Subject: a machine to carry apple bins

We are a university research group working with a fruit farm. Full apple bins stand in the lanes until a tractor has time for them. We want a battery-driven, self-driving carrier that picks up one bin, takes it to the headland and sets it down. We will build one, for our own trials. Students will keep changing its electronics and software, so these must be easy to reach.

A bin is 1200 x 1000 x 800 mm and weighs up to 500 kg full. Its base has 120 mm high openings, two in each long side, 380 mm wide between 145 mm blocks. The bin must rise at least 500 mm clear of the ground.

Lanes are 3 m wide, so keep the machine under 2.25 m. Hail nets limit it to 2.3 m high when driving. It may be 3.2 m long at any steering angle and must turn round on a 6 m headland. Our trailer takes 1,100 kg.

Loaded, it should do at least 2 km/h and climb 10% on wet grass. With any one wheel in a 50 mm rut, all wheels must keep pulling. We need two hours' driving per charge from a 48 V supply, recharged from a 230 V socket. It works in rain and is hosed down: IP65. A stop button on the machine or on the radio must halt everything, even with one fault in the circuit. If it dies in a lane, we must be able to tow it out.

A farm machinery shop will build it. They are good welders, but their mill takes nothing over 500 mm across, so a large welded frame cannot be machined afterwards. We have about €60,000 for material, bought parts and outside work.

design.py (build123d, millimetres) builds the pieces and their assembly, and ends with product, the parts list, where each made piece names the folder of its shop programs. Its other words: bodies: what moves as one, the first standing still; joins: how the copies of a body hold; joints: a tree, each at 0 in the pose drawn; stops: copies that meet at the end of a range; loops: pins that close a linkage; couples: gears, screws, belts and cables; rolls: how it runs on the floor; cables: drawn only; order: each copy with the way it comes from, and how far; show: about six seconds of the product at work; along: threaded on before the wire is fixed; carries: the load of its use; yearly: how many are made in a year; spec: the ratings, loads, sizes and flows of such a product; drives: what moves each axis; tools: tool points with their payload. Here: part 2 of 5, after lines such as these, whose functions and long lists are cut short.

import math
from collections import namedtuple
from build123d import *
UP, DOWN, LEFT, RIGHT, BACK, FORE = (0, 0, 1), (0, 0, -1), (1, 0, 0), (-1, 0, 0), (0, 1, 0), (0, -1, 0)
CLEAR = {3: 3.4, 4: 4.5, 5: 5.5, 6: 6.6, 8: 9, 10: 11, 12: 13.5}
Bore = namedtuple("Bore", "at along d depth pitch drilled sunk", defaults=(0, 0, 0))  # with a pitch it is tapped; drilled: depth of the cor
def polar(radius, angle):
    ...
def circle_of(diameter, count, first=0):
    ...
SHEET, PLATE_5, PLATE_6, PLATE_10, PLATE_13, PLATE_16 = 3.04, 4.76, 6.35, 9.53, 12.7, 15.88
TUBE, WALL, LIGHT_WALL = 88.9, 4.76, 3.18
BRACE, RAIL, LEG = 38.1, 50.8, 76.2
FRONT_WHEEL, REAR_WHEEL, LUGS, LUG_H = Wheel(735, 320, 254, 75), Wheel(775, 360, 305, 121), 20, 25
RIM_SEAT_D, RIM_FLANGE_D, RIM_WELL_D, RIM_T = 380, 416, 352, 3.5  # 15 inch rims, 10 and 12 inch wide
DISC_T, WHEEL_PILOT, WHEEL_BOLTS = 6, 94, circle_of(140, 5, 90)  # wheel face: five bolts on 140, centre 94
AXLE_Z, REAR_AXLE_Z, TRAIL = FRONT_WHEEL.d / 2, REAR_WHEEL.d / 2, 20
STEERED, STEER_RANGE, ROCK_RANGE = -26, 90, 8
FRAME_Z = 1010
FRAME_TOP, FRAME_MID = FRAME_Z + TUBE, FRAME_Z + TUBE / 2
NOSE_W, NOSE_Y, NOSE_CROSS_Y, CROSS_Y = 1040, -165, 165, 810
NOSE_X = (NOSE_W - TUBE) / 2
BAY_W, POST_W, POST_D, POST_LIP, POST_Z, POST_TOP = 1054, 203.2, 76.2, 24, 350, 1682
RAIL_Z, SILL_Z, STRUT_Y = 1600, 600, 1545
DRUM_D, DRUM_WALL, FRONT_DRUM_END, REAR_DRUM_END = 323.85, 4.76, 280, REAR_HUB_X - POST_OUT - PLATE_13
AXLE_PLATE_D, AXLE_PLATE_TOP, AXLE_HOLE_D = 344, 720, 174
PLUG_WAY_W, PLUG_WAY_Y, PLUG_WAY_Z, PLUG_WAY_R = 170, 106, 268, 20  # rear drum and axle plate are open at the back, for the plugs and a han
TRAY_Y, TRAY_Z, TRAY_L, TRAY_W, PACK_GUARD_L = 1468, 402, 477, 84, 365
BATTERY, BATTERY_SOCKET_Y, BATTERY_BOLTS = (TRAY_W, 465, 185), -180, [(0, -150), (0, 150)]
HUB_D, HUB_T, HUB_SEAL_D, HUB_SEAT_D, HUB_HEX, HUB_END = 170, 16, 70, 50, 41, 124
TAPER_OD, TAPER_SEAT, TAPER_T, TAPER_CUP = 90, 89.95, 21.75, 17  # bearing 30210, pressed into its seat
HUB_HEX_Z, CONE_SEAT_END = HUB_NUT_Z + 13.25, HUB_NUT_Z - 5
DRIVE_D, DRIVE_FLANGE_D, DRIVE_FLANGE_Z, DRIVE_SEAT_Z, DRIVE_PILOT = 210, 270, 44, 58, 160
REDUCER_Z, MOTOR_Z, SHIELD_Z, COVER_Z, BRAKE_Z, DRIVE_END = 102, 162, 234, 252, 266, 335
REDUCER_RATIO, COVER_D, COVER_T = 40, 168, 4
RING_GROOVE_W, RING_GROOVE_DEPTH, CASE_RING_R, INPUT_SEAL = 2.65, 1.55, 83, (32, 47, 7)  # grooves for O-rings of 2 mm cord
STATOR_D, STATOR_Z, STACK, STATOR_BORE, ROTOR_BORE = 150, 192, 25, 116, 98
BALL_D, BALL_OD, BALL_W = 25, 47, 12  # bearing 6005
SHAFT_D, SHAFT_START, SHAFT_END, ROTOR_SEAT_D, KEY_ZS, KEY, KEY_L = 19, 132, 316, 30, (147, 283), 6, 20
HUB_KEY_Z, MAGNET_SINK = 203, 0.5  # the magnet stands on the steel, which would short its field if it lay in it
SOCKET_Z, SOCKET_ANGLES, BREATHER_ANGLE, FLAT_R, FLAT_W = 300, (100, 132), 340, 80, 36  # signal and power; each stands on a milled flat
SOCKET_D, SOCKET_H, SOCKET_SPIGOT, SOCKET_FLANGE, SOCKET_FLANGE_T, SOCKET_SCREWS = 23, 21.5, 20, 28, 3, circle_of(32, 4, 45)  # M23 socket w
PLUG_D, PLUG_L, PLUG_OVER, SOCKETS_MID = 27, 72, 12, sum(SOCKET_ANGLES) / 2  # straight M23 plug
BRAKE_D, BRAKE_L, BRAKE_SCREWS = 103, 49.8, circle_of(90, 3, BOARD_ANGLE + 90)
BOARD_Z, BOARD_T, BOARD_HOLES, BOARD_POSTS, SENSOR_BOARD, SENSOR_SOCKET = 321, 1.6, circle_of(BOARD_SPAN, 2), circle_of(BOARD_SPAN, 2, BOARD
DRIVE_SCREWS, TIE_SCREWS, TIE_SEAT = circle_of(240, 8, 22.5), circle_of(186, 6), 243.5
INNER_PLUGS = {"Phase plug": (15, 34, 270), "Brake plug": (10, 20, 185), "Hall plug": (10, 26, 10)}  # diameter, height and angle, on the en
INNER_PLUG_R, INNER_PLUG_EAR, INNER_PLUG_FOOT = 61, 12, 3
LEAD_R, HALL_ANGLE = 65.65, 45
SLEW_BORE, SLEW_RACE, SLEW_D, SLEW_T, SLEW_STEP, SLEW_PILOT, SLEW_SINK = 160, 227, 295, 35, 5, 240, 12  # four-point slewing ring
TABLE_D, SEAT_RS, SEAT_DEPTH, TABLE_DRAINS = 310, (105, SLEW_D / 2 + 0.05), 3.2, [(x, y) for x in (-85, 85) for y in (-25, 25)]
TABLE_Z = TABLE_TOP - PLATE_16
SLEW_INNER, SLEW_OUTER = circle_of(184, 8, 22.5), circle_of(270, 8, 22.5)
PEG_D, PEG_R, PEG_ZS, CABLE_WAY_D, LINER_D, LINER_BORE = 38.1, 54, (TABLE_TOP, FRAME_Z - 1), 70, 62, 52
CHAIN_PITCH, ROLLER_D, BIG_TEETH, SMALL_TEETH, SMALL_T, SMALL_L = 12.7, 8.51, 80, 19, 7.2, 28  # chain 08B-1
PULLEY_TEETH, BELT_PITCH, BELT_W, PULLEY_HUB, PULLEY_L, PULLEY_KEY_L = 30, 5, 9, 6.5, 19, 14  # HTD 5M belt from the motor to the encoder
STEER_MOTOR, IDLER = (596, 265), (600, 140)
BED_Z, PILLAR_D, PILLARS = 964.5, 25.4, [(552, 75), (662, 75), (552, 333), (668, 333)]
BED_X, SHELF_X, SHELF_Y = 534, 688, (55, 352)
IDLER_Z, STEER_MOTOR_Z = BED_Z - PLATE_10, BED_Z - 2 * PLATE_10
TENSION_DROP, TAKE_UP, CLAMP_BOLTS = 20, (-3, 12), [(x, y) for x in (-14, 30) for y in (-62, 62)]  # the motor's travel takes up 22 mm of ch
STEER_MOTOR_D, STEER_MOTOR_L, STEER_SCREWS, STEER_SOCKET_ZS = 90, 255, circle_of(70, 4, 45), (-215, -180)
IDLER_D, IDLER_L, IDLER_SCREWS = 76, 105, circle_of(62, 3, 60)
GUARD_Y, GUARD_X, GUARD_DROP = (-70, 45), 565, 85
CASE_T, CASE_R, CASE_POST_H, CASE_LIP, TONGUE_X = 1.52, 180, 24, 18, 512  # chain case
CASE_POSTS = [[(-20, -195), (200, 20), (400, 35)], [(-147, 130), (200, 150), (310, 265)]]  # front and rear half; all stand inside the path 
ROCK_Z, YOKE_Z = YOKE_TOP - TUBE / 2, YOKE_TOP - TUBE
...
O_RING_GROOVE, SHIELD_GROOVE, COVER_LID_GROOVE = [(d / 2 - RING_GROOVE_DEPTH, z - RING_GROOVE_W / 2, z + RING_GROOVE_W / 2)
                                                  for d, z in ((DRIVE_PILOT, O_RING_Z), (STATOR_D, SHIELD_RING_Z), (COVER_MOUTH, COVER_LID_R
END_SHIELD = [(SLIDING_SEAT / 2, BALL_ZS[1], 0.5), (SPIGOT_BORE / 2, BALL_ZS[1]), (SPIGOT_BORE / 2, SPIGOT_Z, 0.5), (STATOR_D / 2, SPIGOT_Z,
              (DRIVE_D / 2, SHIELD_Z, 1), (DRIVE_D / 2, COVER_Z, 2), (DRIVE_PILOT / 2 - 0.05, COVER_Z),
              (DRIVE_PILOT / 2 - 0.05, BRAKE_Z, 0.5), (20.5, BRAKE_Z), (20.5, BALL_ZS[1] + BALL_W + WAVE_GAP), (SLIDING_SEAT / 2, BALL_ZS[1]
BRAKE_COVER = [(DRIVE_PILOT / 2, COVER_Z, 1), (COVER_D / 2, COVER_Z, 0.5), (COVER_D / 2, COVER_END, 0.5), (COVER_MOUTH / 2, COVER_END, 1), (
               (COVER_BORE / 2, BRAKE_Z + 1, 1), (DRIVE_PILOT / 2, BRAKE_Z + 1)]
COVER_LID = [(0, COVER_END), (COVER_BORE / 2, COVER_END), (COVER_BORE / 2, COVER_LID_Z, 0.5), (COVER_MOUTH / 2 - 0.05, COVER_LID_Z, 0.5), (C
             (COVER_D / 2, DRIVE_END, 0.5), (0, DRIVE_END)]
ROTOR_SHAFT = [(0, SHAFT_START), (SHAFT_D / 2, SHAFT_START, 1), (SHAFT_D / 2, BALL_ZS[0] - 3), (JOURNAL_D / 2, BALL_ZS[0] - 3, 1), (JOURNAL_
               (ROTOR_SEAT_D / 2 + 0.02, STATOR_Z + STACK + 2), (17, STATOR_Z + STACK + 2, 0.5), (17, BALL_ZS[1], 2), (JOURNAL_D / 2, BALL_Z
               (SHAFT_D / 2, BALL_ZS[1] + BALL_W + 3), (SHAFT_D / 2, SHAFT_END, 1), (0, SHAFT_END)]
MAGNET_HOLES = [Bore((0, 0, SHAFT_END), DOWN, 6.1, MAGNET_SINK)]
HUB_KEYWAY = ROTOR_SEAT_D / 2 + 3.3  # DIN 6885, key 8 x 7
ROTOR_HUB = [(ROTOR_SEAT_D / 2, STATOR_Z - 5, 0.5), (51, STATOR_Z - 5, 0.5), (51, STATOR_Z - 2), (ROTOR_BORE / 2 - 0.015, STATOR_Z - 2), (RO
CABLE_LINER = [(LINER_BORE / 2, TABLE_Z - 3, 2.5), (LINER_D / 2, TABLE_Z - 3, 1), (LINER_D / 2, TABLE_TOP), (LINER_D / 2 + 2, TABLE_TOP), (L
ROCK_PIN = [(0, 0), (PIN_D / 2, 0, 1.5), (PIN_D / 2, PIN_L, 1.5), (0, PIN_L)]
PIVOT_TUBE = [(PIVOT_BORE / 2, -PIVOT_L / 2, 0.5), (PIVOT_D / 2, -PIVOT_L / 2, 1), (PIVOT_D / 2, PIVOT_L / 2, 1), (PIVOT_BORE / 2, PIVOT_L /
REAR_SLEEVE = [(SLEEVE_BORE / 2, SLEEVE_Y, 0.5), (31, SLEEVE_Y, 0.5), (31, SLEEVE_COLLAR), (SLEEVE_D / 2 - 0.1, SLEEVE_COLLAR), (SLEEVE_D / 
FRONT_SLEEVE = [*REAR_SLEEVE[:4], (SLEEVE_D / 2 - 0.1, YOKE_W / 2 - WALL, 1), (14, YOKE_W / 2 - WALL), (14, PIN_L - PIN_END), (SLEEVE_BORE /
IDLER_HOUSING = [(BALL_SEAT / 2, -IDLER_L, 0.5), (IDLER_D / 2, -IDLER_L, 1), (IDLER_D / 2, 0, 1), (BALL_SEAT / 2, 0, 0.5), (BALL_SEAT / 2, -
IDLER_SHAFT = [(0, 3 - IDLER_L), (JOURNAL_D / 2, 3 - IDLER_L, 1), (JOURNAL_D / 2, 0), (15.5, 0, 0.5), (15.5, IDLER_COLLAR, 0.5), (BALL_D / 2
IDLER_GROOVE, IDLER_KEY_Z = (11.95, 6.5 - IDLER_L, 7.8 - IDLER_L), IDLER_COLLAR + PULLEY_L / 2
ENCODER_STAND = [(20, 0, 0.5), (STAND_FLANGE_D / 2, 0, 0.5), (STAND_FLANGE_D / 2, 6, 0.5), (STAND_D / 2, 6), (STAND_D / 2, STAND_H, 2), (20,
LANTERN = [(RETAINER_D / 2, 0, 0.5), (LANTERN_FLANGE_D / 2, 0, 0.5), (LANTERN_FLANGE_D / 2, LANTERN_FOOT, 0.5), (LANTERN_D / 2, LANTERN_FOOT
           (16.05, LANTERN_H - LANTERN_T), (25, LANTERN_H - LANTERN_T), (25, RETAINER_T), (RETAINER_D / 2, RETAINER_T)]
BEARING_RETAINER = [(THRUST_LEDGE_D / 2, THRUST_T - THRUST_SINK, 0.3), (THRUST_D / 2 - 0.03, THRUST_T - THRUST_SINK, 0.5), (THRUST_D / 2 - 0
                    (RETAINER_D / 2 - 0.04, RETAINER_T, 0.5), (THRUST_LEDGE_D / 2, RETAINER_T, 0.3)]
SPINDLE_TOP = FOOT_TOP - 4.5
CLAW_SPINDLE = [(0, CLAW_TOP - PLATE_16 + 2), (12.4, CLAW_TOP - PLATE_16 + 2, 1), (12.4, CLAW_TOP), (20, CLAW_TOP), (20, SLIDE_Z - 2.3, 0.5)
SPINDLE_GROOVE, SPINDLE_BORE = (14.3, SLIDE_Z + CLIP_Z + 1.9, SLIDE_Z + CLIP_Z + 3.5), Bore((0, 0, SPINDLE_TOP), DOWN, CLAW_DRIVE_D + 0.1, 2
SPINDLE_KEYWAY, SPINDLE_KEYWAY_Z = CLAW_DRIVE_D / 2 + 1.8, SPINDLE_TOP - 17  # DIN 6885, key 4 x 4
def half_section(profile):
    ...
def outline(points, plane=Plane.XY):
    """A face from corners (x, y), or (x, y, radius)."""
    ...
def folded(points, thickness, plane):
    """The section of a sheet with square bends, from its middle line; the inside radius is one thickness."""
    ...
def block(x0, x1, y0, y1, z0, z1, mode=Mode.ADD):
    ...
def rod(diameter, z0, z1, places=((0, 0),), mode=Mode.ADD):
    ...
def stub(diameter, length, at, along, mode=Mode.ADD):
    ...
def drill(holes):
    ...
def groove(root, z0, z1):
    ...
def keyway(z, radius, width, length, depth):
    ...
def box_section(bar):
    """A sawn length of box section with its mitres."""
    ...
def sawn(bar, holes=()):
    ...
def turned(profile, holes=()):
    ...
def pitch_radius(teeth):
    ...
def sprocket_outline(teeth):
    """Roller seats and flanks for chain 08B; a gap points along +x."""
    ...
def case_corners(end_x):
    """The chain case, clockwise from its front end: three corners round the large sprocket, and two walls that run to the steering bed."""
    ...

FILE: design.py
def make_axle_plate():
    """Closes the rear drum and is welded along both corners of the post; behind the post it is cut away from the drive's plugs."""
    top, (x, y) = AXLE_PLATE_TOP - REAR_AXLE_Z, polar(AXLE_PLATE_D / 2 - 1, 15)
    with BuildPart() as plate:
        extrude(outline([(-x, y), (x, y), (POST_W / 2 - 15, top, 15), (15 - POST_W / 2, top, 15)]), PLATE_13)
        rod(AXLE_PLATE_D, 0, PLATE_13)
        rod(AXLE_HOLE_D, 0, PLATE_13, mode=Mode.SUBTRACT)
        with BuildSketch():
            with Locations((PLUG_WAY_Y, 0)):
                RectangleRounded(PLUG_WAY_W, PLUG_WAY_W, PLUG_WAY_R, align=(Align.MIN, Align.CENTER))
        extrude(amount=PLATE_13, mode=Mode.SUBTRACT)
        fillet(plate.edges().filter_by(Axis.Z).sort_by(Axis.X)[-2:], 5)
        rod(20, 0, PLATE_13, [(0, DRUM_WALL + 10 - DRUM_D / 2)], Mode.SUBTRACT)  # drain
    return plate.part


def drum_pipe(end):
    rod(DRUM_D, DRIVE_SEAT_Z, end)
    rod(DRUM_D - 2 * DRUM_WALL, DRIVE_SEAT_Z, end, mode=Mode.SUBTRACT)


def make_front_drum():
    with BuildPart() as drum:
        drum_pipe(FRONT_DRUM_END)
    return drum.part


def make_rear_drum():
    """The drive's plugs go on through the notch toward +x."""
    with BuildPart() as drum:
        drum_pipe(REAR_DRUM_END)
        with BuildSketch(Plane.YZ):
            with Locations((0, PLUG_WAY_Z)):
                RectangleRounded(PLUG_WAY_W, PLUG_WAY_W, PLUG_WAY_R, align=(Align.CENTER, Align.MIN))
        extrude(amount=DRUM_D, mode=Mode.SUBTRACT)
    return drum.part


def make_drive_ring():
    with BuildPart() as ring:
        rod(DRUM_D - 2 * DRUM_WALL - 0.4, 0, PLATE_16)
        rod(DRIVE_D + 0.6, 0, PLATE_16, mode=Mode.SUBTRACT)
        drill(RING_HOLES)
    return ring.part


def make_battery_tray():
    y, z = (TRAY_L - SHEET) / 2, SHEET / 2
    with BuildPart() as tray:
        extrude(folded([(-y, SILL_Z - TRAY_Z), (-y, z), (y, z), (y, SILL_Z - TRAY_Z)], SHEET, Plane.YZ), TRAY_W / 2, both=True)
        rod(CLEAR[8], 0, SHEET, BATTERY_BOLTS, Mode.SUBTRACT)
    return tray.part


def make_pack_guard():
    """Closes the tray toward the tyre."""
    with BuildPart() as guard:
        with BuildSketch():
            RectangleRounded(PACK_GUARD_L, SILL_Z - TRAY_Z, 2 * SHEET)
        extrude(amount=SHEET)
    return guard.part


def make_charger_shelf():
    with BuildPart() as shelf:
        extrude(outline([(CHARGER_X - 80, NOSE_Y + 10, 12), (-NOSE_X, NOSE_Y + 10), (-NOSE_X, 90), (CHARGER_X - 80, 90, 12)]), PLATE_6)
        rod(CLEAR[8], 0, PLATE_6, CHARGER_SCREWS, Mode.SUBTRACT)
        drill(INLET_HOLES)
    return shelf.part


def make_chain_guard():
    with BuildPart() as guard:
        extrude(folded([(NOSE_X, -SHEET / 2), (GUARD_X, -SHEET / 2), (GUARD_X, -GUARD_DROP)], SHEET, Plane.XZ.offset(-GUARD_Y[0])), GUARD_Y[1] - GUARD_Y[0], dir=BACK)
        block(NOSE_X, NOSE_W / 2 + 1, 5, GUARD_Y[1], -SHEET, 0, Mode.SUBTRACT)  # room for the tongue of the nose plate
    return guard.part


# Steering
def make_steering_shelf():
    with BuildPart() as shelf:
        extrude(outline([(NOSE_W / 2, SHELF_Y[0]), (SHELF_X, SHELF_Y[0], 20), (SHELF_X, SHELF_Y[1], 20), (NOSE_W / 2, SHELF_Y[1])]), PLATE_10)
        rod(CLEAR[10], 0, PLATE_10, PILLARS, Mode.SUBTRACT)
        rod(36, 0, PLATE_10, [IDLER], Mode.SUBTRACT)
        drill(SHELF_HOLES + GUARD_HOLES)
    return shelf.part


def make_steering_bed():
    with BuildPart() as bed:
        extrude(outline([(BED_X, SHELF_Y[0], 20), (SHELF_X, SHELF_Y[0], 20), (SHELF_X, SHELF_Y[1], 20), (BED_X, SHELF_Y[1])]), PLATE_10)
        with BuildSketch():  # room for the pinion's hub and the motor's screws
            with Locations((STEER_MOTOR[0] + sum(TAKE_UP) / 2, STEER_MOTOR[1])):
                SlotCenterToCenter(TAKE_UP[1] - TAKE_UP[0], STEER_MOTOR_D - 2)
        extrude(amount=PLATE_10, mode=Mode.SUBTRACT)
        rod(40, 0, PLATE_10, [IDLER], Mode.SUBTRACT)
        rod(CLEAR[6], 0, PLATE_10, [(IDLER[0] + x, IDLER[1] + y) for x, y in IDLER_SCREWS], Mode.SUBTRACT)
        drill(BED_HOLES)
    return bed.part


def make_steering_motor_plate():
    """The tension bolt pushes it along under the bed, and four bolts clamp it from below, clear of chain and guards."""
    with BuildPart() as plate:
        with BuildSketch():
            with Locations((7, 0)):
                RectangleRounded(STEER_MOTOR_D + 16, 160, 10)
            with Locations(*[(x - sum(TAKE_UP) / 2, y) for x, y in CLAMP_BOLTS]):
                SlotCenterToCenter(TAKE_UP[1] - TAKE_UP[0], CLEAR[10], mode=Mode.SUBTRACT)
        extrude(amount=PLATE_10)
        rod(40.3, 0, PLATE_10, mode=Mode.SUBTRACT)
        rod(CLEAR[8], 0, PLATE_10, STEER_SCREWS, Mode.SUBTRACT)
    return plate.part


def make_tension_lug():
    with BuildPart() as lug:
        extrude(outline([(-20, -TENSION_DROP - 14, 8), (20, -TENSION_DROP - 14, 8), (20, 0), (-20, 0)]), PLATE_13)
        drill(TENSION_HOLES)
    return lug.part


def make_sprocket_guard():
    """Closes the three outer sides between shelf and bed."""
    x, front, rear = SHELF_X + SHEET / 2, SHELF_Y[0] - 0.5 - SHEET / 2, SHELF_Y[1] + 0.5 + SHEET / 2
    with BuildPart() as guard:
        extrude(folded([(BED_X, front), (x, front), (x, rear), (BED_X, rear)], SHEET, Plane.XY.offset(STEER_MOTOR_Z - FRAME_Z)), FRAME_Z - STEER_MOTOR_Z + PLATE_10 + 3, dir=UP)
        for y in (front, rear):  # tabs reach over the chain case to the frame
            block(NOSE_W / 2 + 1, BED_X, y - SHEET / 2, y + SHEET / 2, 0.5 - PLATE_10, PLATE_10 + 3)
        drill([Bore(hole.at, LEFT, CLEAR[4], SHEET) for hole in GUARD_HOLES])
    return guard.part


def make_chain_case(half):
    """Half of the tray under the chain; its walls rise to the nose plate and a lip drops to the steering bed."""
    *front, middle, _, _ = points = [Vector(*p) for p in case_corners(BED_X - 0.5 - 2 * CASE_T)]
    joint = middle * (points[0].X / middle.X)
    floor = [joint, *front, middle] if half == 0 else [*points[2:], joint]
    rises = (-CASE_LIP, CASE_POST_H + 1, CASE_POST_H + 1)
    with BuildPart() as case:
        extrude(outline([(p.X, p.Y) for p in floor]), CASE_T, dir=UP)
        for a, b, rise in zip(floor, floor[1:], rises[::-1] if half else rises):
            along = (b - a).normalized()
            section = folded([(-1, CASE_T / 2), (1.5 * CASE_T, CASE_T / 2), (1.5 * CASE_T, rise)], CASE_T, Plane(a + along * 3, x_dir=along.rotate(Axis.Z, 90), z_dir=along))
            extrude(section, (b - a).length - 6, dir=along)
        with Locations(Plane(joint / 3, x_dir=joint, z_dir=UP)):  # the gap between the halves
            Box(2 * joint.length, 1, 2 * CASE_T, mode=Mode.SUBTRACT)
        rod(TABLE_D + 4, 0, CASE_T, mode=Mode.SUBTRACT)
        rod(CLEAR[5], 0, CASE_T, CASE_POSTS[half], Mode.SUBTRACT)
    return case.part


def make_chain_case_front():
    return make_chain_case(0)


def make_chain_case_rear():
    return make_chain_case(1)


def make_pillar():
    with BuildPart() as pillar:
        rod(PILLAR_D, 0, PILLAR_H)
        drill(PILLAR_HOLES)
    return pillar.part


def make_idler_housing():
    return turned(IDLER_HOUSING, IDLER_HOLES)


def make_idler_shaft():
    """Carries only the pulley of the encoder."""
    with BuildPart() as shaft:
        revolve(half_section(IDLER_SHAFT), Axis.Z)
        groove(*IDLER_GROOVE)
        keyway(IDLER_KEY_Z, BALL_D / 2, 8, PULLEY_KEY_L, 4)
    return shaft.part


def make_encoder_stand():
    return turned(ENCODER_STAND, STAND_HOLES)


def make_steering_sprocket():
    with BuildPart() as sprocket:
        extrude(sprocket_outline(BIG_TEETH), PLATE_6, dir=UP)
        rod(SLEW_PILOT + 0.2, 0, PLATE_6, mode=Mode.SUBTRACT)
        rod(CLEAR[10], 0, PLATE_6, SLEW_OUTER, Mode.SUBTRACT)
    return sprocket.part


def make_turntable():
    """The seat for the slewing ring is sunk after welding; its outer wall centres the ring."""
    with BuildPart() as table:
        rod(TABLE_D, 0, PLATE_16)
        with BuildSketch(Plane.XY.offset(PLATE_16)):
            Circle(SEAT_RS[1])
            Circle(SEAT_RS[0], mode=Mode.SUBTRACT)
        extrude(amount=-SEAT_DEPTH, mode=Mode.SUBTRACT)
        rod(LINER_D - 0.08, 0, PLATE_16, mode=Mode.SUBTRACT)
        rod(CLEAR[10], 0, PLATE_16, SLEW_OUTER, Mode.SUBTRACT)
        rod(CLEAR[6], 0, PLATE_16, TABLE_DRAINS, Mode.SUBTRACT)
    return table.part


def make_cable_liner():
    """Keeps the front wheels' cables off the plates' edges and the peg."""
    return turned(CABLE_LINER)


def make_stop_peg():
    with BuildPart() as peg:
        rod(PEG_D, *PEG_ZS)
    return peg.part


def make_pivot_web():
    top = TABLE_Z - ROCK_Z
    with BuildPart() as web:
        extrude(outline([(-40, -48, 25), (40, -48, 25), (95, top - 12), (95, top), (-95, top), (-95, top - 12)]), PLATE_13, dir=UP)
        rod(PIVOT_D + 0.4, 0, PLATE_13, mode=Mode.SUBTRACT)
    return web.part


def make_pivot_tube():
    return turned(PIVOT_TUBE)


# Front yoke
def make_yoke_front_beam():
    return sawn(YOKE_BEAM, FRONT_BEAM_HOLES)


def make_yoke_rear_beam():
    return sawn(YOKE_BEAM, REAR_BEAM_HOLES)


def make_yoke_end():
    return sawn(YOKE_END, YOKE_END_HOLES)


def make_front_sleeve():
    return turned(FRONT_SLEEVE)


def make_rear_sleeve():
    return turned(REAR_SLEEVE)


def make_rock_pin():
    return turned(ROCK_PIN, PULLER_HOLES)


def make_rock_stop():
    """Stands on a yoke beam; at each end of the rocking one of its slopes lies flat under the turntable."""
    tilt, (inner, outer) = math.radians(ROCK_RANGE), ROCK_STOP_XS
    high, low = [(TABLE_Z - ROCK_Z - x * math.sin(tilt)) / math.cos(tilt) - TUBE / 2 for x in ROCK_STOP_XS]
    with BuildPart() as stop:
        extrude(outline([(-outer, 0), (outer, 0), (outer, low), (inner, high), (-inner, high), (-outer, low)]), PLATE_16)
    return stop.part


def make_keeper_plate():
    with BuildPart() as keeper:
        with BuildSketch():
            SlotOverall(116, 56)
        extrude(amount=PLATE_6)
        rod(CLEAR[5], 0, PLATE_6, [(x, 0) for x in KEEPER_SCREWS], Mode.SUBTRACT)
    return keeper.part


def make_leg_flange(plain, holes):
    with BuildPart() as flange:
        extrude(outline([(PAD_XS[0], -PAD_W / 2, 10), (PAD_XS[1], -PAD_W / 2, 10), (PAD_XS[1], PAD_W / 2, 10), (PAD_XS[0], PAD_W / 2, 10)]), PLATE_13)
        rod(CLEAR[12], 0, PLATE_13, plain, Mode.SUBTRACT)
        drill(holes)
    return flange.part


def make_yoke_pad():
    return make_leg_flange(PAD_INNER, YOKE_PAD_HOLES)


def make_leg_plate():
    return make_leg_flange(PAD_OUTER, LEG_PLATE_HOLES)


def make_leg():
    """x runs up from the wheel's axis; the foot is coped to the drum."""
    with BuildPart() as leg:
        box_section(LEG_BAR)
        rod(DRUM_D + 0.2, -LEG, LEG, [(0, -LEG_Y)], Mode.SUBTRACT)
    return leg.part


# Wheel drive
def make_hub_shaft():
    with BuildPart() as shaft:
        revolve(half_section(HUB_SHAFT), Axis.Z)
        with BuildSketch(Plane.XY.offset(HUB_HEX_Z + 1)):  # the hexagon takes the reducer's torque
            Circle(HUB_SEAT_D)
            RegularPolygon(HUB_HEX / 2 - 0.03, 6, major_radius=False, mode=Mode.SUBTRACT)
        extrude(amount=HUB_END - HUB_HEX_Z, mode=Mode.SUBTRACT)
        drill(HUB_HOLES)
    return shaft.part


def make_hub_housing():
    return turned(HUB_HOUSING, HUB_HOUSING_HOLES)


def make_motor_housing():
    return turned(MOTOR_HOUSING, MOTOR_HOUSING_HOLES)


def make_end_shield():
    with BuildPart() as shield:
        revolve(half_section(END_SHIELD), Axis.Z)
        groove(*O_RING_GROOVE)
        groove(*SHIELD_GROOVE)
        drill(SHIELD_HOLES)
    return shield.part


def make_brake_cover():
    """A sleeve with flats for the sockets and the breather; the leads are plugged together, and the brake is reached, through its open end."""
    with BuildPart() as cover:
        revolve(half_section(BRAKE_COVER), Axis.Z)
        for angle, holes in COVER_FLATS.items():
            with Locations(Rot(0, 0, angle)):
                block(FLAT_R, COVER_D, -COVER_D / 2, COVER_D / 2, SOCKET_Z - FLAT_W / 2, SOCKET_Z + FLAT_W / 2, Mode.SUBTRACT)
                drill(holes)
        drill(COVER_HOLES + COVER_END_HOLES)
    return cover.part


def make_cover_lid():
    """Its screws lie flush, outside the O-ring."""
    with BuildPart() as lid:
        revolve(half_section(COVER_LID), Axis.Z)
        groove(*COVER_LID_GROOVE)
        drill(COVER_LID_HOLES)
    return lid.part


def make_rotor_shaft():
    with BuildPart() as shaft:
        revolve(half_section(ROTOR_SHAFT), Axis.Z)
        for z in KEY_ZS:
            keyway(z, SHAFT_D / 2, KEY, KEY_L, 3.5)
        keyway(HUB_KEY_Z, ROTOR_SEAT_D / 2, 8, KEY_L, 4)
        drill(MAGNET_HOLES)
    return shaft.part

def make_rotor_hub():
    with BuildPart() as hub:
        revolve(half_section(ROTOR_HUB), Axis.Z)
        block(0, HUB_KEYWAY, -4, 4, MOTOR_Z, SHIELD_Z, Mode.SUBTRACT)
    return hub.part


def make_board(size, holes, hole):
    with BuildPart() as board:
        Box(*size, BOARD_T, align=(Align.CENTER, Align.CENTER, Align.MIN))
        rod(hole, 0, BOARD_T, holes, Mode.SUBTRACT)
    return board.part


def make_encoder_board():
    return make_board(SENSOR_BOARD, BOARD_HOLES, 4.3)


def make_io_board():
    return make_board(IO_BOARD, IO_HOLES, 3.2)


# Lift
def make_post_cap():
    with BuildPart() as cap:
        block(-CAP_D / 2, CAP_D / 2, -CAP_W / 2, CAP_W / 2, CAP_TOP - CAP_H, CAP_TOP)
        fillet(cap.edges().filter_by(Axis.Z), 6)
        with BuildSketch(Plane.XY.offset(POST_TOP)):
            RectangleRounded(POST_D + 0.6, POST_W + 0.6, 8)
        extrude(amount=-CAP_SKIRT, mode=Mode.SUBTRACT)
        rod(THRUST_LEDGE_D, POST_TOP, CAP_TOP, mode=Mode.SUBTRACT)
        rod(THRUST_SEAT, THRUST_Z, CAP_TOP, mode=Mode.SUBTRACT)  # seat of the screw's bearing
        with BuildSketch(Plane.XY.offset(CAP_TOP)):  # groove for the O-ring under the lantern
            Circle(CAP_RING_R + RING_GROOVE_W / 2)
            Circle(CAP_RING_R - RING_GROOVE_W / 2, mode=Mode.SUBTRACT)
        extrude(amount=-RING_GROOVE_DEPTH, mode=Mode.SUBTRACT)
        drill(CAP_TOP_HOLES + CAP_SIDE_HOLES)
    return cap.part


def make_lantern():
    return turned(LANTERN, LANTERN_HOLES)


def make_bearing_retainer():
    """The lantern presses it onto the outer ring of the screw's bearing, and is centred by it."""
    return turned(BEARING_RETAINER)


def make_slide_tube():
    return sawn(SLIDE, GUIDE_HOLES + SLIDE_FLAG_HOLES)


def make_slide_head():
    """It rests on the lead nut's sliding washer, and meets the cap at the top of the travel."""
    with BuildPart() as head:
        with BuildSketch():
            RectangleRounded(SLIDE.h - WALL, SLIDE.w - WALL, 8)
        extrude(amount=PLATE_13)
        rod(SCREW_D + 2 * NUT_FLOAT, 0, PLATE_13, mode=Mode.SUBTRACT)
        with BuildSketch():  # way for the claw's spiral cord
            SlotCenterPoint((0, SLIDE.w / 2), (0, SPIRAL_Y), SPIRAL_D + 2)
        extrude(amount=PLATE_13, mode=Mode.SUBTRACT)
        drill(SLIDE_HEAD_HOLES)
    return head.part


def make_nut_cage():
    """Its cheeks keep the lead nut from turning and its floor takes the push of a grounded claw; toward the bay the nut slides freely, so the pads alone take the tipping moment."""
    with BuildPart() as cage:
        with BuildSketch():
            RectangleRounded(CAGE_D, CAGE_W, CAGE_R)
        extrude(amount=CAGE_H)
        block(-CAGE_D, CAGE_D, -NUT_W / 2 - NUT_PLAY, NUT_W / 2 + NUT_PLAY, CAGE_FLOOR, CAGE_H, Mode.SUBTRACT)
        rod(CAGE_HOLE_D, 0, CAGE_FLOOR, mode=Mode.SUBTRACT)
        drill(CAGE_HOLES)
    return cage.part


def make_guide_pad():
    """z points away from the slide; the chamfered edges clear the bends of the post."""
    with BuildPart() as pad:
        block(-GUIDE_W / 2, GUIDE_W / 2, -GUIDE_L / 2, GUIDE_L / 2, 0, GUIDE_T)
        chamfer(pad.edges().group_by(Axis.Z)[-1], 3.5)
        rod(GUIDE_BORE, 0, GUIDE_T, mode=Mode.SUBTRACT)
        rod(12, GUIDE_SEAT, GUIDE_T, mode=Mode.SUBTRACT)
    return pad.part


def make_pad_shim():
    """Each slide is set to its post by taking these from thinner or thicker sheet, up to 3 mm."""
    with BuildPart() as shim:
        with BuildSketch():
            RectangleRounded(SLIDE.h - 10, GUIDE_L, 3)
            Circle(CLEAR[5] / 2, mode=Mode.SUBTRACT)
        extrude(amount=SHIM_T)
    return shim.part


def make_foot_plate():
    """Welded flush into half of the slide's mouth; the lead nut and the claw motor go in through the other half."""
    x, y = SLIDE.h / 2 - WALL - 0.5, SLIDE.w / 2 - WALL
    with BuildPart() as plate:
        extrude(outline([(-x, -y, WALL), (x, -y, WALL), (x, -1, 2), (-x, -1, 2)]), PLATE_13)
        drill(FOOT_PLATE_HOLES)
    return plate.part


def make_foot_block():
    """It is bolted against the end of the slide, so that nothing has to fit the tube's rolled bore."""
    with BuildPart() as foot:
        block(-FOOT_D / 2, FOOT_D / 2, *FOOT_YS, 0, FOOT_H)
        fillet(foot.edges().filter_by(Axis.Z), FOOT_R)
        rod(CLAW_SHAFT_D + 4, 0, FOOT_H, [(0, CLAW_Y)], Mode.SUBTRACT)
        rod(CLIP_ROOM_D, CLIP_Z, FOOT_H, [(0, CLAW_Y)], Mode.SUBTRACT)
        block(-FOOT_D, FOOT_D, -DRAIN_W / 2, DRAIN_W / 2, FOOT_H - DRAIN_DEPTH, FOOT_H, Mode.SUBTRACT)  # drains the slide to both sides
        block(-DRAIN_W / 2, DRAIN_W / 2, CLAW_Y, FOOT_YS[1], CLIP_Z, FOOT_H, Mode.SUBTRACT)  # drains the circlip's room at its floor
        rod(CLEAR[8], 0, FOOT_H, FOOT_SCREWS, Mode.SUBTRACT)
        drill(FOOT_SEATS + CLAW_STOP_HOLES + FOOT_TOP_HOLES)
    return foot.part


def make_claw():
    """The notch in its round heel stops it on a pin at both ends of its swing; turned over, it swings the other way.
    Raised into the post, its root stands between the lips, and it cannot swing out from under the load."""
    side = [(-CLAW_L, -CLAW_W / 2, 15), (-CLAW_ROOT[0], -CLAW_ROOT[1] / 2, 30), (0, -CLAW_HEEL_R)]
    short = math.degrees(((CLAW_SLOT_W - CLAW_STOP_D) / 2 - 0.05) / CLAW_STOP_R)  # the notch is wider than the pin
    with BuildPart() as claw:
        with BuildSketch():
            add(outline(side + [(x, -y, *radius) for x, y, *radius in reversed(side)]))
            Circle(CLAW_HEEL_R)
            with BuildLine(mode=Mode.PRIVATE):
                swing = CenterArc((0, 0), CLAW_STOP_R, short, CLAW_RANGE - 2 * short)
            SlotArc(swing, CLAW_SLOT_W, mode=Mode.SUBTRACT)
        extrude(amount=PLATE_16)
        rod(25.2, 0, PLATE_16, mode=Mode.SUBTRACT)
    return claw.part


def make_claw_pad():
    with BuildPart() as pad:
        with BuildSketch():
            RectangleRounded(*CLAW_PAD[:2], 12)
        extrude(amount=CLAW_PAD[2])
    return pad.part


def make_claw_spindle():
    with BuildPart() as spindle:
        revolve(half_section(CLAW_SPINDLE), Axis.Z)
        groove(*SPINDLE_GROOVE)
        drill([SPINDLE_BORE])
        block(0, SPINDLE_KEYWAY, -CLAW_KEY / 2, CLAW_KEY / 2, SPINDLE_KEYWAY_Z, SPINDLE_TOP, Mode.SUBTRACT)
    return spindle.part


def make_claw_motor_plate():
    with BuildPart() as plate:
        extrude(outline([(-22, 1, 6), (22, 1, 6), (22, CLAW_Y + 23, 6), (-22, CLAW_Y + 23, 6)]), PLATE_6)
        rod(25.3, 0, PLATE_6, [(0, CLAW_Y)], Mode.SUBTRACT)
        rod(CLEAR[4], 0, PLATE_6, [(x, y + CLAW_Y) for x, y in CLAW_MOTOR_SCREWS], Mode.SUBTRACT)
        rod(CLEAR[5], 0, PLATE_6, CLAW_PLATE_SCREWS, Mode.SUBTRACT)
    return plate.part


# Cabinet
def make_cabinet_body():
    front, rear, floor, top = NOSE_Y + SHEET / 2, CAB_REAR - SHEET / 2, FRAME_TOP + SHEET / 2, CAB_TOP - SHEET / 2
    with BuildPart() as body:
        extrude(folded([(NOSE_Y + CAB_LIP, top), (front, top), (front, floor), (rear, floor), (rear, top), (CAB_REAR - CAB_LIP, top)], SHEET, Plane.YZ), NOSE_W / 2 - SHEET, both=True)
        drill([Bore((k * CONTROL_PITCH, NOSE_Y, CONTROL_Z), BACK, CONTROL_HOLE, SHEET) for k in range(-2, 3)])  # IEC 60947 22 mm controls
        drill([Bore((0, NOSE_Y, LOCK_Z), BACK, CONTROL_HOLE, SHEET)])
        rod(CLEAR[5], FRAME_TOP, CAB_FLOOR, CAB_SCREWS, Mode.SUBTRACT)
        with Locations((*FLOOR_ENTRY, floor)):  # way down to the steering
            Box(2 * ENTRY_PITCH, 2 * ENTRY_PITCH, SHEET, mode=Mode.SUBTRACT)
        drill(FLOOR_ENTRY_HOLES)
        rod(VENT_THREAD + 0.3, FRAME_TOP, CAB_FLOOR, [VENT_AT], Mode.SUBTRACT)
    return body.part


def make_cabinet_side(side, holes=()):
    x, top, bend = side * (NOSE_W - SHEET) / 2, CAB_TOP - SHEET / 2, 2 * SHEET
    with BuildPart() as wall:
        extrude(folded([(x, CAB_TOP - 30), (x, top), (side * (NOSE_W / 2 - CAB_LIP), top)], SHEET, Plane.XZ.offset(-NOSE_Y - CAB_LIP - 0.5)), CAB_D - 2 * CAB_LIP - 1, dir=BACK)
        extrude(outline([(NOSE_Y, FRAME_TOP, bend), (CAB_REAR, FRAME_TOP, bend), (CAB_REAR, CAB_TOP - bend), (NOSE_Y, CAB_TOP - bend)], Plane.YZ.offset(x)), SHEET / 2, both=True)
        block(x - SHEET, x + SHEET, ENTRY_Y - 2 * ENTRY_PITCH, ENTRY_Y + 2 * ENTRY_PITCH, ENTRY_Z - 2 * ENTRY_PITCH, ENTRY_Z + 2 * ENTRY_PITCH, Mode.SUBTRACT)
        drill([*side_entry_holes(side), *holes])
    return wall.part


def make_cabinet_side_left():
    return make_cabinet_side(1, [Bore(RELEASE_AT, RIGHT, PANEL_HOLE, SHEET)])


def make_cabinet_side_right():
    return make_cabinet_side(-1)


def make_lid():
    x, front, rear = NOSE_W / 2 + LID_OVER - SHEET / 2, NOSE_Y - LID_OVER + SHEET / 2, CAB_REAR + LID_OVER - SHEET / 2
    top, skirt, bend = LID_TOP - SHEET / 2, LID_TOP - LID_SKIRT, 1.5 * SHEET
    with BuildPart() as lid:
        extrude(folded([(front, skirt), (front, top), (rear, top), (rear, skirt)], SHEET, Plane.YZ), x - bend, both=True)
        extrude(folded([(-x, skirt), (-x, top), (x, top), (x, skirt)], SHEET, Plane.XZ.offset(-front - bend)), rear - front - 2 * bend, dir=BACK)
        drill([Bore((0, ANTENNA_Y, LID_TOP), DOWN, PANEL_HOLE, SHEET)])
    return lid.part


def make_lid_front_rib():
    """The ribs spread the pull of the one lock over the gasket."""
    with BuildPart() as rib:
        block(-RIB_X, RIB_X, -RIB_H, 0, 0, PLATE_10)
    return rib.part


def make_lid_side_rib():
    with BuildPart() as rib:
        extrude(outline([(RIB_YS[0], -RIB_H), (RIB_YS[1], -RIB_H, 10), (RIB_YS[1], 0), (RIB_YS[0], 0)]), PLATE_10)
        drill(RIB_HOLES)
    return rib.part


def make_hinge_pad():
    """Welded on outside, so that no screw passes the wall."""
    with BuildPart() as pad:
        with BuildSketch():
            RectangleRounded(60, 18, 3)
        extrude(amount=PLATE_10)
        drill(HINGE_PAD_HOLES)
    return pad.part


def make_stay_boss():
    with BuildPart() as boss:
        rod(STAY_BOSS_D, 0, STAY_BOSS_L)
        drill(STAY_BOSS_HOLES)
    return boss.part


def make_panel_boss():
    with BuildPart() as boss:
        rod(SPACER_D, 0, SPACER_H)
        drill(SPACER_HOLES)
    return boss.part


def make_lid_gasket():
    with BuildPart() as gasket:
        with BuildSketch():
            RectangleRounded(NOSE_W - 2 * GASKET_INSET, CAB_D - 2 * GASKET_INSET, GASKET_W + 3)
            offset(amount=-GASKET_W, mode=Mode.SUBTRACT)
        extrude(amount=GASKET_FREE)
    return gasket.part


def make_lid_grip():
    with BuildPart() as grip:
        extrude(folded([(-SHEET / 2, 0), (-SHEET / 2, 17), (-24, 17)], SHEET, Plane.YZ), 110, both=True)
    return grip.part


def make_lid_hook():
    """Over 65 degrees of its turn, the pin of the lock rides up the 7 degree ramp and draws the lid onto the gasket; the origin is on the lock's axis."""
    top, seat = LID_TOP - SHEET - LOCK_Z, 25.7
    ramp = [polar(seat - 1.8 * k, 90 - 32.5 * k) for k in (2, 1, 0)]
    with BuildPart() as hook:
        with BuildSketch():
            with BuildLine():
                ThreePointArc(*ramp)
                Polyline(ramp[2], (-10, seat), (-10, 40), (15, 40), (15, top), (-24, top), (-24, 4), (ramp[0][0], 4), ramp[0])
            make_face()
        extrude(amount=SHEET)
    return hook.part


def make_mounting_panel():
    with BuildPart() as panel:
        extrude(outline([(-PANEL_W / 2, PANEL_YS[0], 10), (PANEL_W / 2, PANEL_YS[0], 10), (PANEL_W / 2, PANEL_YS[1], 10), (-PANEL_W / 2, PANEL_YS[1], 10)]), PLATE_6)
        rod(CLEAR[6], 0, PLATE_6, PANEL_SCREWS, Mode.SUBTRACT)
        drill(PANEL_HOLES)
    return panel.part


# Standard parts
HEADS = {3: (5.5, 2.5, 5.5, 2), 4: (7, 3, 7, 2.8), 5: (8.5, 4, 8, 3.5), 6: (10, 5, 10, 4), 8: (13, 6, 13, 5.3), 10: (16, 8, 16, 6.4), 12: (18, 10, 18, 7.5)}  # cap, its key; hexagon, its height
BUTTONS = {3: (5.7, 1.65, 2), 4: (7.6, 2.2, 2.5), 5: (9.5, 2.75, 3), 6: (10.5, 3.3, 4), 8: (14, 4.4, 5), 10: (17.5, 5.5, 6)}  # head, its height, key


def hexagon(across, z0, z1, mode=Mode.ADD):
    with BuildSketch(Plane.XY.offset(z0)) as flats:
        RegularPolygon(across / 2, 6, major_radius=False)
    extrude(flats.sketch, z1 - z0, mode=mode)


def make_cap_screw(size, length):
    head, key = HEADS[size][:2]
    with BuildPart() as screw:
        revolve(half_section([(0, -length), (size / 2, -length, 0.4), (size / 2, 0), (head / 2, 0), (head / 2, size, size / 10), (0, size)]), Axis.Z)
        hexagon(key, 0.45 * size, size, Mode.SUBTRACT)
    return screw.part


def make_button_screw(size, length):
    head, height, key = BUTTONS[size]
    with BuildPart() as screw:
        revolve(half_section([(0, -length), (size / 2, -length, 0.4), (size / 2, 0), (head / 2, 0), (head / 2, 0.2 * height), (0.42 * head, 0.6 * height), (0.62 * key, height), (0, height)]), Axis.Z)
        hexagon(key, 0.35 * height, height, Mode.SUBTRACT)
    return screw.part


def make_countersunk_screw(size, length):
    head = 2.24 * size
    with BuildPart() as screw:
        revolve(half_section([(0, -length), (size / 2, -length, 0.6), (size / 2, (size - head) / 2), (head / 2, 0), (0, 0)]), Axis.Z)
        hexagon(BUTTONS[size][2], -0.44 * size, 0, Mode.SUBTRACT)
    return screw.part


def make_bolt(size, length):
    across, height = HEADS[size][2:]
    with BuildPart() as bolt:
        hexagon(across, 0, height)
        revolve(half_section([(0, -length), (size / 2, -length, 0.6), (size / 2, 0), (0, 0)]), Axis.Z)
    return bolt.part


def make_nut(size, height):
    with BuildPart() as nut:
        hexagon(HEADS[size][2], 0, height)
        rod(size, 0, height, mode=Mode.SUBTRACT)
    return nut.part


def make_shoulder_screw():
    top = STAY_PIN_L + 4.5
    with BuildPart() as screw:
        revolve(half_section([(0, -9.5), (2.5, -9.5, 0.5), (2.5, -2.4), (1.93, -2.4), (1.93, 0), (3, 0), (3, STAY_PIN_L), (5, STAY_PIN_L), (5, top, 0.4), (0, top)]), Axis.Z)
        hexagon(3, top - 2.4, top, Mode.SUBTRACT)
    return screw.part


def make_set_screw(size, length):
    with BuildPart() as screw:
        revolve(half_section([(0, -length), (size / 2, -length, 0.6), (size / 2, 0), (0, 0)]), Axis.Z)
        hexagon(size / 2, -0.7 * size, 0, Mode.SUBTRACT)
    return screw.part


def make_ring(bore, outside, height, edge=0.5):
    return turned([(bore / 2, 0, edge), (outside / 2, 0, edge), (outside / 2, height, edge), (bore / 2, height, edge)])


def make_dowel(diameter, length):
    return turned([(0, 0), (diameter / 2, 0, 1), (diameter / 2, length, 1), (0, length)])


def make_flanged_bush(bore, outside, length, flange, thick):
    """It is sold 0.04 over the size of its seat."""
    return turned([(bore / 2, thick - length), (outside / 2 + 0.02, thick - length, 0.6), (outside / 2 + 0.02, 0), (flange / 2, 0), (flange / 2, thick), (bore / 2, thick, 0.6)])


def make_lock_nut(bore, outside, height):
    with BuildPart() as nut:
        revolve(half_section([(bore / 2, 0), (outside / 2, 0, height / 3), (outside / 2, height, 0.5), (bore / 2, height)]), Axis.Z)
        with PolarLocations(outside / 2, 4):
            Box(5, 5, 2 * height, mode=Mode.SUBTRACT)
    return nut.part


def make_circlip(root, outside, thick):
    with BuildPart() as clip:
        rod(outside, 0, thick)
        rod(root, 0, thick, mode=Mode.SUBTRACT)
        block(-2, 2, -outside, 0, 0, thick, Mode.SUBTRACT)
    return clip.part


def make_ball_inner():
    middle = BALL_W / 2
    return turned([(BALL_D / 2, 0, 0.3), (16, 0), (16, middle - 1), (15.2, middle), (16, middle + 1), (16, BALL_W), (BALL_D / 2, BALL_W, 0.3)])


def make_ball_outer():
    """The outer ring with its row of balls, drawn as one."""
    middle = BALL_W / 2
    return turned([(16.05, 0), (BALL_OD / 2, 0, 0.3), (BALL_OD / 2, BALL_W, 0.3), (16.05, BALL_W), (16.05, middle + 1), (15.25, middle), (16.05, middle - 1)])


def make_key(width, height, length=KEY_L):
    with BuildPart() as key:
        with BuildSketch(Plane((0, 0, 0), x_dir=UP, z_dir=BACK)):
            SlotOverall(length, width)
        extrude(amount=height)
    return key.part


def make_standoff(size, across, length, stud):
    with BuildPart() as post:
        hexagon(across, 0, length)
        rod(size, -stud, 0)
        rod(size, length - 2.5 * size, length, mode=Mode.SUBTRACT)
    return post.part


def make_gland():
    with BuildPart() as gland:
        hexagon(19, 0, 3.5)
        revolve(half_section([(5.2, -8), (8, -8), (8, 7), (10.6, 7), (10.6, 24), (9, GLAND_H, 1.5), (5.2, GLAND_H)]), Axis.Z)
        rod(10.4, 0, 3.5, mode=Mode.SUBTRACT)
    return gland.part


def make_drive_socket():
    """M23, keyed; it comes with its leads, seals under its flange, and is low enough to pass the drive ring."""
    spigot, barrel = SOCKET_SPIGOT / 2 - 0.1, SOCKET_D / 2
    with BuildPart() as socket:
        with BuildSketch():
            RectangleRounded(SOCKET_FLANGE, SOCKET_FLANGE, 2.5)
        extrude(amount=SOCKET_FLANGE_T)
        revolve(half_section([(0, -8), (spigot, -8, 0.8), (spigot, 0), (barrel, 0), (barrel, SOCKET_H, 0.5), (9.5, SOCKET_H), (9.5, 8), (0, 8)]), Axis.Z)
        block(8, 10, -1, 1, 8, SOCKET_H - 2)
        rod(3.2, 0, SOCKET_FLANGE_T, SOCKET_SCREWS, Mode.SUBTRACT)
    return socket.part


def make_drive_plug():
    """Coupling nut, body and gland of the straight M23 plug."""
    with BuildPart() as plug:
        revolve(half_section([(SOCKET_D / 2, 0, 0.5), (PLUG_D / 2, 0, 0.5), (PLUG_D / 2, 22, 1), (12, 22), (12, 55, 1), (10, 55), (10, PLUG_L, 3), (0, PLUG_L), (0, PLUG_OVER), (SOCKET_D / 2, PLUG_OVER)]), Axis.Z)
        with PolarLocations(PLUG_D / 2 + 1, 12):  # flutes for the fingers
            Cylinder(1.6, 18, align=(Align.CENTER, Align.CENTER, Align.MIN), mode=Mode.SUBTRACT)
    return plug.part


def make_inner_plug(name):
    """A keyed pair, drawn mated: the lower half is screwed to the end shield, the upper one hangs on the socket's leads."""
    diameter, height, _ = INNER_PLUGS[name]
    with BuildPart() as plug:
        with BuildSketch():
            SlotCenterPoint((0, INNER_PLUG_EAR / 2), (0, INNER_PLUG_EAR), 8)
        extrude(amount=INNER_PLUG_FOOT)
        rod(diameter, 0, 0.6 * height)
        rod(diameter - 1, 0.6 * height, height)
        rod(CLEAR[3], 0, INNER_PLUG_FOOT, [(0, INNER_PLUG_EAR)], Mode.SUBTRACT)
    return plug.part


def make_breather():
    with BuildPart() as breather:
        hexagon(17, 0, 3)
        revolve(half_section([(0, -6), (6, -6, 0.6), (6, 3), (8, 3), (8, 8, 2), (0, 8)]), Axis.Z)
    return breather.part


def make_panel_nut(size=16, across=20, height=4):
    with BuildPart() as nut:
        hexagon(across, -SHEET - height, -SHEET)
        rod(size, -SHEET - height, 0, mode=Mode.SUBTRACT)
    return nut.part


def make_puck(diameter, height, stud, length):
    """A round unit that stands on one threaded stud."""
    return turned([(0, -length), (stud / 2, -length, 0.6), (stud / 2, 0), (diameter / 2, 0), (diameter / 2, height, min(height / 4, diameter / 10)), (0, height)])


def make_plug(bar):
    with BuildPart() as plug:
        with BuildSketch():
            RectangleRounded(bar.w, bar.h, 2 * bar.wall)
        extrude(amount=4)
        with BuildSketch():
            RectangleRounded(bar.w - 2 * bar.wall, bar.h - 2 * bar.wall, bar.wall + 0.5)
            RectangleRounded(bar.w - 2 * bar.wall - 5, bar.h - 2 * bar.wall - 5, 2, mode=Mode.SUBTRACT)
        extrude(amount=-14)
    return plug.part


def make_grommet(hole, bore, wall):
    flange = hole / 2 + 2.5
    return turned([(bore / 2, -wall - 2, 0.8), (flange, -wall - 2, 0.8), (flange, -wall), (hole / 2, -wall), (hole / 2, 0), (flange, 0), (flange, 2, 0.8), (bore / 2, 2, 0.8)])


def make_wave_washer():
    """Three waves, 2.2 high as it works and 3.9 when free."""
    rims = [Edge.make_spline([(*polar(radius, a), 0.8 + 0.8 * math.cos(math.radians(3 * a))) for a in range(0, 360, 10)], periodic=True) for radius in (19.6, 23.3)]
    with BuildPart() as washer:
        extrude(Face.make_surface_from_curves(*rims), 0.6, dir=UP)
    return washer.part


def make_cable_lug():
    with BuildPart() as lug:
        rod(10, 0, 1)
        block(0, 12, -2.5, 2.5, 0, 1)
        stub(5, 9, (9, 0, 2.8), LEFT)
        rod(5.3, 0, 1, mode=Mode.SUBTRACT)
    return lug.part


def make_magnet():
    return turned([(0, 0), (3, 0, 0.2), (3, 3, 0.2), (0, 3)])


def make_o_ring(radius):
    """As it is when free; in its groove its cord is squeezed by 22%."""
    with BuildPart() as ring:
        Torus(radius, 1)
    return ring.part


# Wheels
def make_tyre(wheel):
    """Chevron lugs; at the top (+y) they point to -x."""
    top, crown, bead, lip = wheel.d / 2 - 0.2, wheel.d / 2 - LUG_H, RIM_SEAT_D / 2, RIM_FLANGE_D / 2
    half, side, shoulder = wheel.rim / 2, wheel.width / 2, crown - 47.5
    with BuildSketch(Plane.XZ) as carcass:
        with BuildLine():
            for s in (1, -1):
                Polyline((lip + 1, s * (half - 9)), (bead + 8, s * (half - 20)), (bead, s * (half - 20)), (bead, s * half), (lip + 1, s * half))
                ThreePointArc((lip + 1, s * half), (shoulder - 40, s * (side - 7)), (shoulder, s * (side - 3)))
                Line((shoulder, s * (side - 3)), (crown - 16, s * (side - 25)))
                ThreePointArc((lip + 1, s * (half - 9)), (shoulder - 30, s * (side - 15)), (crown - 26, s * (side - 34)))
            ThreePointArc((crown - 16, side - 25), (crown, 0), (crown - 16, 25 - side))
            ThreePointArc((crown - 26, side - 34), (crown - 12, 0), (crown - 26, 34 - side))
        make_face()
    # z, angle, top and root radius, half width along one lug
    stations = [(-12, 16.5, top, crown - 7, 15), (0.22 * side, 6.5, top, crown - 7, 17), (0.53 * side, -1.5, top - 5, crown - 11, 18), (side - 30, -6.5, top - 15, crown - 22, 19),
                (side - 10, -8, top - 22, shoulder + 2, 20), (side, -8.6, top - 48, shoulder + 3, 19)]
    lug = Solid.make_loft([Wire.make_polygon([Vector(x, y, z).rotate(Axis.Z, angle) for x, y in ((-width - 4, low), (width + 4, low), (width - 3, high), (3 - width, high))])
                           for z, angle, high, low, width in stations], ruled=True)
    with BuildPart() as tyre:
        revolve(carcass.sketch, Axis.Z)
        sides = (lug, lug.mirror(Plane.XY))
        add([sides[k % 2].rotate(Axis.Z, 180 * k / LUGS + 2) for k in range(2 * LUGS)])
    return tyre.part


def make_rim(wheel, valve_side):
    """The disc stands off the middle toward +z; the valve is on the side away from the drive."""
    seat, lip, well, half, disc, t = RIM_SEAT_D / 2, RIM_FLANGE_D / 2, RIM_WELL_D / 2, wheel.rim / 2, wheel.offset, RIM_T
    with BuildPart() as rim:
        revolve(half_section([(well, 57 - half), (seat, 37 - half), (seat, -half), (lip, -half, 3), (lip, -half - 13), (lip - t, -half - 13), (lip - t - 4, -half - t - 1), (seat - t, -half - t, 3),
                              (seat - t, 36 - half), (well - t, 56 - half), (well - t, disc - DISC_T), (WHEEL_PILOT / 2, disc - DISC_T), (WHEEL_PILOT / 2, disc), (well - t, disc, 6), (well - t, disc + 14),
                              (seat - t, disc + 26), (seat - t, half + t, 3), (lip - t - 4, half + t + 1), (lip - t, half + 13), (lip, half + 13), (lip, half, 3), (seat, half), (seat, disc + 25), (well, disc + 13)]), Axis.Z)
        rod(CLEAR[12], disc - DISC_T, disc, WHEEL_BOLTS, Mode.SUBTRACT)
        stub(9, 32, (well - 4, 0, disc + 9 if valve_side > 0 else 62 - half), (-0.7, 0, 0.7 * valve_side))
    return rim.part


# Units in the wheel drive
def make_taper_cup():
    return turned([(36.7, 0), (TAPER_OD / 2, 0, 1), (TAPER_OD / 2, TAPER_CUP), (41.6, TAPER_CUP)])


def make_taper_cone():
    """The inner ring with its set of rollers, drawn as one."""
    return turned([(HUB_SEAT_D / 2, 1.75), (30, 1.75), (30, 3), (37.5, 3), (41.5, TAPER_CUP), (40, TAPER_T - 3), (33, TAPER_T - 3), (33, TAPER_T), (HUB_SEAT_D / 2, TAPER_T, 1)])


def make_shaft_seal(bore, outside, width):
    inner, outer = bore / 2, outside / 2
    return turned([(inner, 0), (outer, 0), (outer, width, 0.7), (outer - 2, width), (outer - 2, 2), (inner + 3, 2), (inner + 3, width - 2), (inner, width - 2), (inner + 1, 3)])


def make_reducer_ring():
    with BuildPart() as ring:
        revolve(half_section([(68, REDUCER_Z - 3), (DRIVE_PILOT / 2 - 0.03, REDUCER_Z - 3, 0.5), (DRIVE_PILOT / 2 - 0.03, REDUCER_Z), (DRIVE_D / 2, REDUCER_Z, 1), (DRIVE_D / 2, MOTOR_Z, 1), (DRIVE_PILOT / 2 - 0.03, MOTOR_Z),
                              (DRIVE_PILOT / 2 - 0.03, MOTOR_Z + 3, 0.5), (16.1, MOTOR_Z + 3), (16.1, MOTOR_Z - 6), (75, MOTOR_Z - 6), (75, REDUCER_Z - 0.1), (68, REDUCER_Z - 0.1)]), Axis.Z)
        with BuildSketch(Plane.XY.offset(REDUCER_Z), Plane.XY.offset(MOTOR_Z - RING_GROOVE_DEPTH)):  # an O-ring in each end face, inside the tie screws
            Circle(CASE_RING_R + RING_GROOVE_W / 2)
            Circle(CASE_RING_R - RING_GROOVE_W / 2, mode=Mode.SUBTRACT)
        extrude(amount=RING_GROOVE_DEPTH, mode=Mode.SUBTRACT)
        rod(INPUT_SEAL[1], MOTOR_Z + 3 - INPUT_SEAL[2], MOTOR_Z + 3, mode=Mode.SUBTRACT)
        rod(CLEAR[8], REDUCER_Z, MOTOR_Z, TIE_SCREWS, Mode.SUBTRACT)
    return ring.part


def make_reducer_carrier():
    """The output carrier with its three planets; teeth are not drawn."""
    with BuildPart() as carrier:
        rod(149.8, REDUCER_Z, REDUCER_Z + 12)
        rod(64, REDUCER_Z, HUB_END + 4)
        rod(54, REDUCER_Z + 12, MOTOR_Z - 6.1, circle_of(94.4, 3, 90))
        hexagon(HUB_HEX, REDUCER_Z, HUB_END + 1, Mode.SUBTRACT)
        rod(40.2, HUB_END + 4, MOTOR_Z, mode=Mode.SUBTRACT)
    return carrier.part


def make_reducer_sun():
    with BuildPart() as sun:
        rod(40, HUB_END + 4.1, MOTOR_Z - 6.1)
        rod(INPUT_SEAL[0], MOTOR_Z - 6.1, MOTOR_Z + 3)
        rod(SHAFT_D + 0.03, SHAFT_START - 1, MOTOR_Z + 3, mode=Mode.SUBTRACT)
        block(-KEY / 2, KEY / 2, 0, SHAFT_D / 2 + 2.8, SHAFT_START, MOTOR_Z + 3, Mode.SUBTRACT)
    return sun.part


def make_stator():
    with BuildPart() as stack:
        rod(STATOR_D, 0, STACK)
        rod(STATOR_BORE, 0, STACK, mode=Mode.SUBTRACT)
        with PolarLocations(STATOR_BORE / 2, 36):
            Box(2.4, 1.2, 2 * STACK + 2, mode=Mode.SUBTRACT)  # slot mouths
    return stack.part


def make_windings():
    with BuildPart() as windings:
        for z0, z1 in ((-7.5, 0), (STACK, STACK + 7.5)):
            revolve(half_section([(STATOR_BORE / 2 + 1.3, z0, 1.5), (STATOR_D / 2 - 3, z0, 1.5), (STATOR_D / 2 - 3, z1, 1.5), (STATOR_BORE / 2 + 1.3, z1, 1.5)]), Axis.Z)
    return windings.part


def make_motor_leads():
    """The Hall board with its sensors and pads, and the three phase leads opposite."""
    top = STACK + 7.5
    with BuildPart() as leads:
        rod(2 * LEAD_R + 4, top, top + 1.2)
        rod(STATOR_BORE + 0.8, top, top + 1.2, mode=Mode.SUBTRACT)
        block(-STATOR_D, 0, -STATOR_D, STATOR_D, 0, 2 * STACK, Mode.SUBTRACT)
        for k in (-1, 0, 1):
            rod(3, top, top + 15, [polar(LEAD_R, 185 + 10 * k)])
            with Locations(Rot(0, 0, k * 240 / 42) * Pos(STATOR_BORE / 2 + 0.65, 0, STACK + 0.2)):
                Box(1, 2.8, 8.1, align=(Align.CENTER, Align.CENTER, Align.MIN))
        with Locations(*[(LEAD_R, 1.4 * k, top + 1.25) for k in range(-2, 3)]):
            Box(1.2, 1.2, 2.5)
    return leads.part


def make_rotor():
    with BuildPart() as rotor:
        rod(STATOR_BORE - 1.2, -2, STACK + 2)
        rod(ROTOR_BORE, -2, STACK + 2, mode=Mode.SUBTRACT)
        with PolarLocations(STATOR_BORE / 2, 42):
            Box(9, 0.5, 2 * STACK + 6, mode=Mode.SUBTRACT)  # between the magnets
    return rotor.part


def make_brake_body():
    with BuildPart() as brake:
        rod(BRAKE_D, 0, 7)  # flange
        rod(BRAKE_D - 1, 14.1, 20.2)  # armature
        rod(BRAKE_D, 20.2, BRAKE_L)  # coil
        rod(9, 0, 21, BRAKE_SCREWS)
        rod(31, 0, BRAKE_L, mode=Mode.SUBTRACT)
        rod(5.3, 0, BRAKE_L, BRAKE_SCREWS, Mode.SUBTRACT)
    return brake.part


def make_brake_disc():
    with BuildPart() as disc:
        rod(79, 7.05, 14.05)
        rod(30, 7.05, 27)
        rod(SHAFT_D, 0, 27, mode=Mode.SUBTRACT)
        block(-KEY / 2, KEY / 2, 0, SHAFT_D / 2 + 2.8, 0, 27, Mode.SUBTRACT)
    return disc.part

# Units of the steering
def make_slewing_inner():
    with BuildPart() as ring:
        revolve(half_section([(SLEW_BORE / 2, -SLEW_T, 1), (SLEW_RACE / 2, -SLEW_T), (SLEW_RACE / 2, -26), (SLEW_RACE / 2 + 7, -19), (SLEW_RACE / 2, -12), (SLEW_RACE / 2, 0), (SLEW_BORE / 2, 0, 1)]), Axis.Z)
        rod(CLEAR[10], -SLEW_T, 0, SLEW_INNER, Mode.SUBTRACT)
        rod(17.5, -SLEW_T, SLEW_SINK - SLEW_T, SLEW_INNER, Mode.SUBTRACT)
    return ring.part


def make_slewing_outer():
    race, top, bottom = SLEW_RACE / 2 + 0.1, -SLEW_STEP, -SLEW_STEP - SLEW_T
    with BuildPart() as ring:
        revolve(half_section([(race, bottom), (SLEW_D / 2, bottom, 1), (SLEW_D / 2, top, 1), (SLEW_PILOT / 2, top), (SLEW_PILOT / 2, top + 3.5, 0.5), (race, top + 3.5),
                              (race, -12), (race + 7, -19), (race, -26)]), Axis.Z)
        rod(10, bottom, top, SLEW_OUTER, Mode.SUBTRACT)
    return ring.part


def chain_pins():
    """The chain's pins, counter-clockwise from the middle of the large sprocket's wrap, and the angle of a tooth gap of the pinion."""
    centres, teeth = [Vector(0, 0), Vector(*STEER_MOTOR)], [BIG_TEETH, SMALL_TEETH]
    radii, leaves, runs = [pitch_radius(n) for n in teeth], [], []
    for k in range(2):
        span, step = centres[1 - k] - centres[k], radii[k] - radii[1 - k]
        leaves.append((math.degrees(math.atan2(span.Y, span.X) + math.asin(step / span.length)) - 90) % 360)
        runs.append(math.sqrt(span.length ** 2 - step ** 2) / CHAIN_PITCH)
    first = STEERED + 360 / BIG_TEETH * 50
    wraps = [(0, first, leaves[0]), (1, leaves[0], leaves[1]), (0, leaves[1], first)]
    wrapped = [(end - start) % 360 * teeth[k] / 360 for k, start, end in wraps]
    links = 2 * round((sum(runs) + sum(wrapped)) / 2)
    runs = [run * (links - sum(wrapped)) / sum(runs) for run in runs]
    pins, gaps, passed = [], {}, 0
    for (k, start, end), wrap, run in zip(wraps, wrapped, runs + [0]):
        while len(pins) < min(passed + wrap, links):
            gaps[k] = start + (len(pins) - passed) * 360 / teeth[k]
            pins.append(centres[k] + Vector(*polar(radii[k], gaps[k])))
        passed += wrap
        a, b = [centres[j] + Vector(*polar(radii[j], end)) for j in (k, 1 - k)]
        while run and len(pins) < passed + run:
            pins.append(a + (b - a) * ((len(pins) - passed) / run))
        passed += run
    return pins, gaps[1]
